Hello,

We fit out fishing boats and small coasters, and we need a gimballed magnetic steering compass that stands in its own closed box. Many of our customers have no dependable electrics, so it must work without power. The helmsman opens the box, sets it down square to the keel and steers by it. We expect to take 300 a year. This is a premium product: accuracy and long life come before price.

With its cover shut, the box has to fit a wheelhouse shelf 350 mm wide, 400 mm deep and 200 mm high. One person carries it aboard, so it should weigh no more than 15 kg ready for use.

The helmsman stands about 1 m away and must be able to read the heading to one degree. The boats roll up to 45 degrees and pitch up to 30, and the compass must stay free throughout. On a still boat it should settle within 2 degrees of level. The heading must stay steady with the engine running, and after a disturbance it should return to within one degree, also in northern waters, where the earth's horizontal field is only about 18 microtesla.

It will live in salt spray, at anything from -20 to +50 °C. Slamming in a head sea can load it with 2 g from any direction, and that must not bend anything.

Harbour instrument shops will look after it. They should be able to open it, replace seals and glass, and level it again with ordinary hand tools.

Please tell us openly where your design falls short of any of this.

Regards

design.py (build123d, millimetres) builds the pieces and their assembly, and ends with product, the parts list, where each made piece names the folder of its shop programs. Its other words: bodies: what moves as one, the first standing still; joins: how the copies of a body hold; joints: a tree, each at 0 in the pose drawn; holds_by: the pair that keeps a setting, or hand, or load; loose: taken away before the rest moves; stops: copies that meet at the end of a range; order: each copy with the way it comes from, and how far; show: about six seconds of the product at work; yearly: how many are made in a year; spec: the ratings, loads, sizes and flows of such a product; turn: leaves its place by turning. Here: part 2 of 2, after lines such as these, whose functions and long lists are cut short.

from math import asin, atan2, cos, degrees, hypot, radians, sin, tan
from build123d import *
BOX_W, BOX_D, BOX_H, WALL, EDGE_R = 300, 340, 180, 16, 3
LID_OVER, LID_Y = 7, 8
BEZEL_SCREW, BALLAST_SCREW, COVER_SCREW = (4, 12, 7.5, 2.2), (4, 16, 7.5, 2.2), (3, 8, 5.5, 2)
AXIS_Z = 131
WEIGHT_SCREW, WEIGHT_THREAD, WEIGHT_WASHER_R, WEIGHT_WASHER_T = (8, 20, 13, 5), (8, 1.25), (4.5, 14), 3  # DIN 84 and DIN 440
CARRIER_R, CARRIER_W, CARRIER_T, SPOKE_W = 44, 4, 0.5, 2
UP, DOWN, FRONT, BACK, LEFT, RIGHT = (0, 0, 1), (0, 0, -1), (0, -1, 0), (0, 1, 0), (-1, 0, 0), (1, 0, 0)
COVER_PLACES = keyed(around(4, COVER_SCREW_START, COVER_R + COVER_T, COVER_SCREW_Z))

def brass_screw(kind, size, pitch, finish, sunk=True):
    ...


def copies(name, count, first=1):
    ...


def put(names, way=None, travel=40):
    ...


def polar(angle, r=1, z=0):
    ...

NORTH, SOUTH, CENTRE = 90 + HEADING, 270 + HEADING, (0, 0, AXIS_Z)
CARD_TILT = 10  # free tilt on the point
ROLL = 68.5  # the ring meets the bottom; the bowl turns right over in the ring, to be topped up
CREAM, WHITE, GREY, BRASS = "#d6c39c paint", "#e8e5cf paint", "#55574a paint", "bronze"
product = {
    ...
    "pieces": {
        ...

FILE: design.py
        "Ballast screw": brass_screw("countersunk screw DIN 963 M", BALLAST_SCREW, 0.7, BRASS),
        "Cover screw": brass_screw("cheese head screw DIN 84 M", COVER_SCREW, 0.5, BRASS, sunk=False),
        "Weight screw": brass_screw("cheese head screw DIN 84 M", WEIGHT_SCREW, WEIGHT_THREAD[1], "brass", sunk=False),
    },

    "bodies": {
        "box": ["Front wall-1"],
        "lid": ["Lid-1"],
        "ring": ["Gimbal ring-1", *copies("Outer journal", 2), *copies("Inner journal", 2), *copies("Lock screw", 2)],
        "bowl": ["Bowl-1", "Glass-1", "Bezel-1", "Filler washer-1", "Filler plug-1", "Bridge-1", "Pivot-1", "Pivot tip-1", "Lock nut-1", "Membrane-1",
                 "Ballast ring-1", "Foot seal-1", "Bottom cover-1", "Trim weight-1", "Weight washer-1", "Weight screw-1", *copies("Gasket", 2), *copies("Lubber wire", 2),
                 *copies("Bezel screw", 8), *copies("Ballast screw", 8), *copies("Cover screw", 4)],
        "card": ["Float hub-1", "Float pan-1", "Float dome-1", "Vent plug-1", "Carrier-1", "Card-1", "Jewel screw-1", "Jewel-1", *copies("Rivet", 4),
                 *copies("Magnet case", 2), *copies("Magnet", 2), *copies("Case plug", 4)],
    },
    "joins": [
        *[[end, side, "glue"] for end in ("Front wall-1", "Back wall-1") for side in copies("Side wall", 2)],
        ["Bearing block-1", "Front wall-1", "glue"], ["Bearing block-2", "Back wall-1", "glue"],
        *[[journal, "Gimbal ring-1", "solder"] for journal in copies("Outer journal", 2)], ["Pivot tip-1", "Pivot-1", "solder"],  # silver-brazed by torch
        *[[piece, "Bowl-1", "solder"] for piece in ("Bridge-1", *copies("Lubber wire", 2))], ["Membrane-1", "Ballast ring-1", "solder"],  # from here on, soft solder
        ["Float pan-1", "Float hub-1", "solder"], ["Float dome-1", "Float hub-1", "solder"], ["Float dome-1", "Float pan-1", "solder"],
        ["Carrier-1", "Float dome-1", "solder"], *[[piece, "Float pan-1", "solder"] for piece in (*copies("Magnet case", 2), "Vent plug-1")],
        *[[f"Case plug-{k + 1}", f"Magnet case-{k // 2 + 1}", "glue"] for k in range(4)],  # from here on, an epoxy that bears alcohol
        *[[f"Magnet-{k}", f"Magnet case-{k}", "glue"] for k in (1, 2)], ["Jewel-1", "Jewel screw-1", "glue"], ["Card-1", "Carrier-1", "glue"],
    ],
    "joints": [  # weight levels ring and bowl, and the earth's field turns the card
        {"name": "lid", "type": "slide", "on": "box", "moves": "lid", "at": (BOX_W / 2, LID_Y, BOX_H), "axis": UP, "range": [0, 60], "loose": True},
        {"name": "roll", "type": "hinge", "on": "box", "moves": "ring", "at": CENTRE, "axis": BACK, "range": [-ROLL, ROLL], "holds_by": "load"},
        {"name": "pitch", "type": "hinge", "on": "ring", "moves": "bowl", "at": CENTRE, "axis": RIGHT, "holds_by": "load"},
        # The card turns without end, and a jolt may lift it as far as the glass
        {"name": "card", "type": "ball", "on": "bowl", "moves": "card", "at": CENTRE, "axis": UP, "holds_by": "load",
         "range": {"tilt": [-CARD_TILT, CARD_TILT], "lean": [-CARD_TILT, CARD_TILT], "turn": [-180, 180]}},
    ],
    "stops": [{"joint": "roll", "at": ROLL, "between": ["Gimbal ring-1", "Bottom board-1"]},
              {"joint": "roll", "at": -ROLL, "between": ["Gimbal ring-1", "Bottom board-2"]}],
    "order": [
        {"group": "card", "steps": [
            # A jig on the hub holds shells, carrier and cases centred and square while they are soldered, with the vent open
            put("Float hub-1"), put("Float pan-1", UP), put("Float dome-1", UP), put("Carrier-1", UP), put(copies("Magnet case", 2), DOWN),
            put("Vent plug-1", DOWN),  # last, with the iron, on the cold float, which is then tried for leaks in hot water
            {"put": ["Card-1"], "turn": {"at": polar(SOUTH, CARRIER_R, AXIS_Z), "axis": polar(NORTH + 90), "angle": 8},
             "path": [polar(NORTH, 7.2), (0, 0, -10.2), polar(SOUTH, 13.4), (0, 0, -40)]},  # hooked over the cases, one end after the other
            put(copies("Magnet", 2), polar(NORTH), 80),  # both with their north ends to north
            put(["Case plug-1", "Case plug-3"], polar(NORTH)), put(["Case plug-2", "Case plug-4"], polar(SOUTH)),
            {"group": "jewel", "steps": [put("Jewel screw-1"), put("Jewel-1", DOWN)]}, put("@jewel", UP),
            # On a test pivot the card is turned in its slots until its north lies in the magnetic meridian; a drop of epoxy at each slot and the rivets fix it.
            put(copies("Rivet", 4), UP)]},
        {"group": "pivot", "steps": [put("Pivot-1"), put("Pivot tip-1", UP)]},
        {"group": "ring", "steps": [put("Gimbal ring-1"), put("Outer journal-1", FRONT), put("Outer journal-2", BACK)]},
        {"group": "compass", "steps": [
            put("Bowl-1"), put("Bridge-1", DOWN), put(copies("Lubber wire", 2), UP, 50),
            put("@pivot", UP, 60),  # slotted end first: its plain shank doesn't pass the bridge's thread
            put("@card", UP, 60), put("Gasket-1", UP), put("Glass-1", UP), put("Gasket-2", UP), put("Bezel-1", UP), put(copies("Bezel screw", 8), UP),
            put("Lock nut-1", DOWN),  # with the glass on and the foot still open, the pivot is screwed up until the card has 0.5 of lift, and locked
            {"group": "chamber", "steps": [put("Ballast ring-1"), put("Membrane-1", UP), put("Foot seal-1", UP)]}, put("@chamber", DOWN),
            put(copies("Ballast screw", 8), DOWN),
            put("Filler washer-1", FRONT), put("Filler plug-1", FRONT),
            put("@ring", UP, 60), put("Inner journal-1", RIGHT), put("Inner journal-2", LEFT), put(copies("Lock screw", 2), DOWN),
            {"group": "cover", "steps": [put("Bottom cover-1"), put("Trim weight-1", UP), put("Weight washer-1", DOWN), put("Weight screw-1", DOWN)]},
            put("@cover", DOWN), *[put(f"Cover screw-{k + 1}", tuple(Plane(p).z_dir)) for k, p in enumerate(COVER_PLACES)],
            put("Outer bearing-1", FRONT), put("Outer bearing-2", BACK)]},
        put("Front wall-1"), put("Bearing block-1", BACK), put(copies("Block screw", 2), FRONT),
        put(copies("Side wall", 2), BACK), put(copies("Box screw", 6), FRONT),
        put("Back wall-1", BACK), put(copies("Box screw", 6, 7), BACK), put("Bearing block-2", FRONT), put(copies("Block screw", 2, 3), BACK),
        put(copies("Bottom board", 2), DOWN), put(copies("Box screw", 12, 13), DOWN),
        put("Shelf clamp-1", FRONT), put(copies("Clamp screw", 2), FRONT), put("Shelf clamp-2", BACK), put(copies("Clamp screw", 2, 3), BACK),
        put("@compass", UP, 150), put(copies("Bearing screw", 4), UP), put("Lid-1", UP),
    ],
    "spec": {"grams": 12300, "loads": [{"in": "Bowl-1", "bar": 0.2}]},  # dry; the pressure of the leak test
    "show": [
        {"move": {"roll": 38, "card.turn": 70}, "seconds": 1.3},
        {"move": {"roll": -38, "pitch": 20, "card.turn": 180}, "seconds": 1.7},
        {"move": {"roll": 10, "pitch": -40, "card.turn": -25}, "seconds": 1.7},
        {"move": {"roll": 0, "pitch": 0, "card.turn": 0}, "seconds": 1.3},
    ],
}
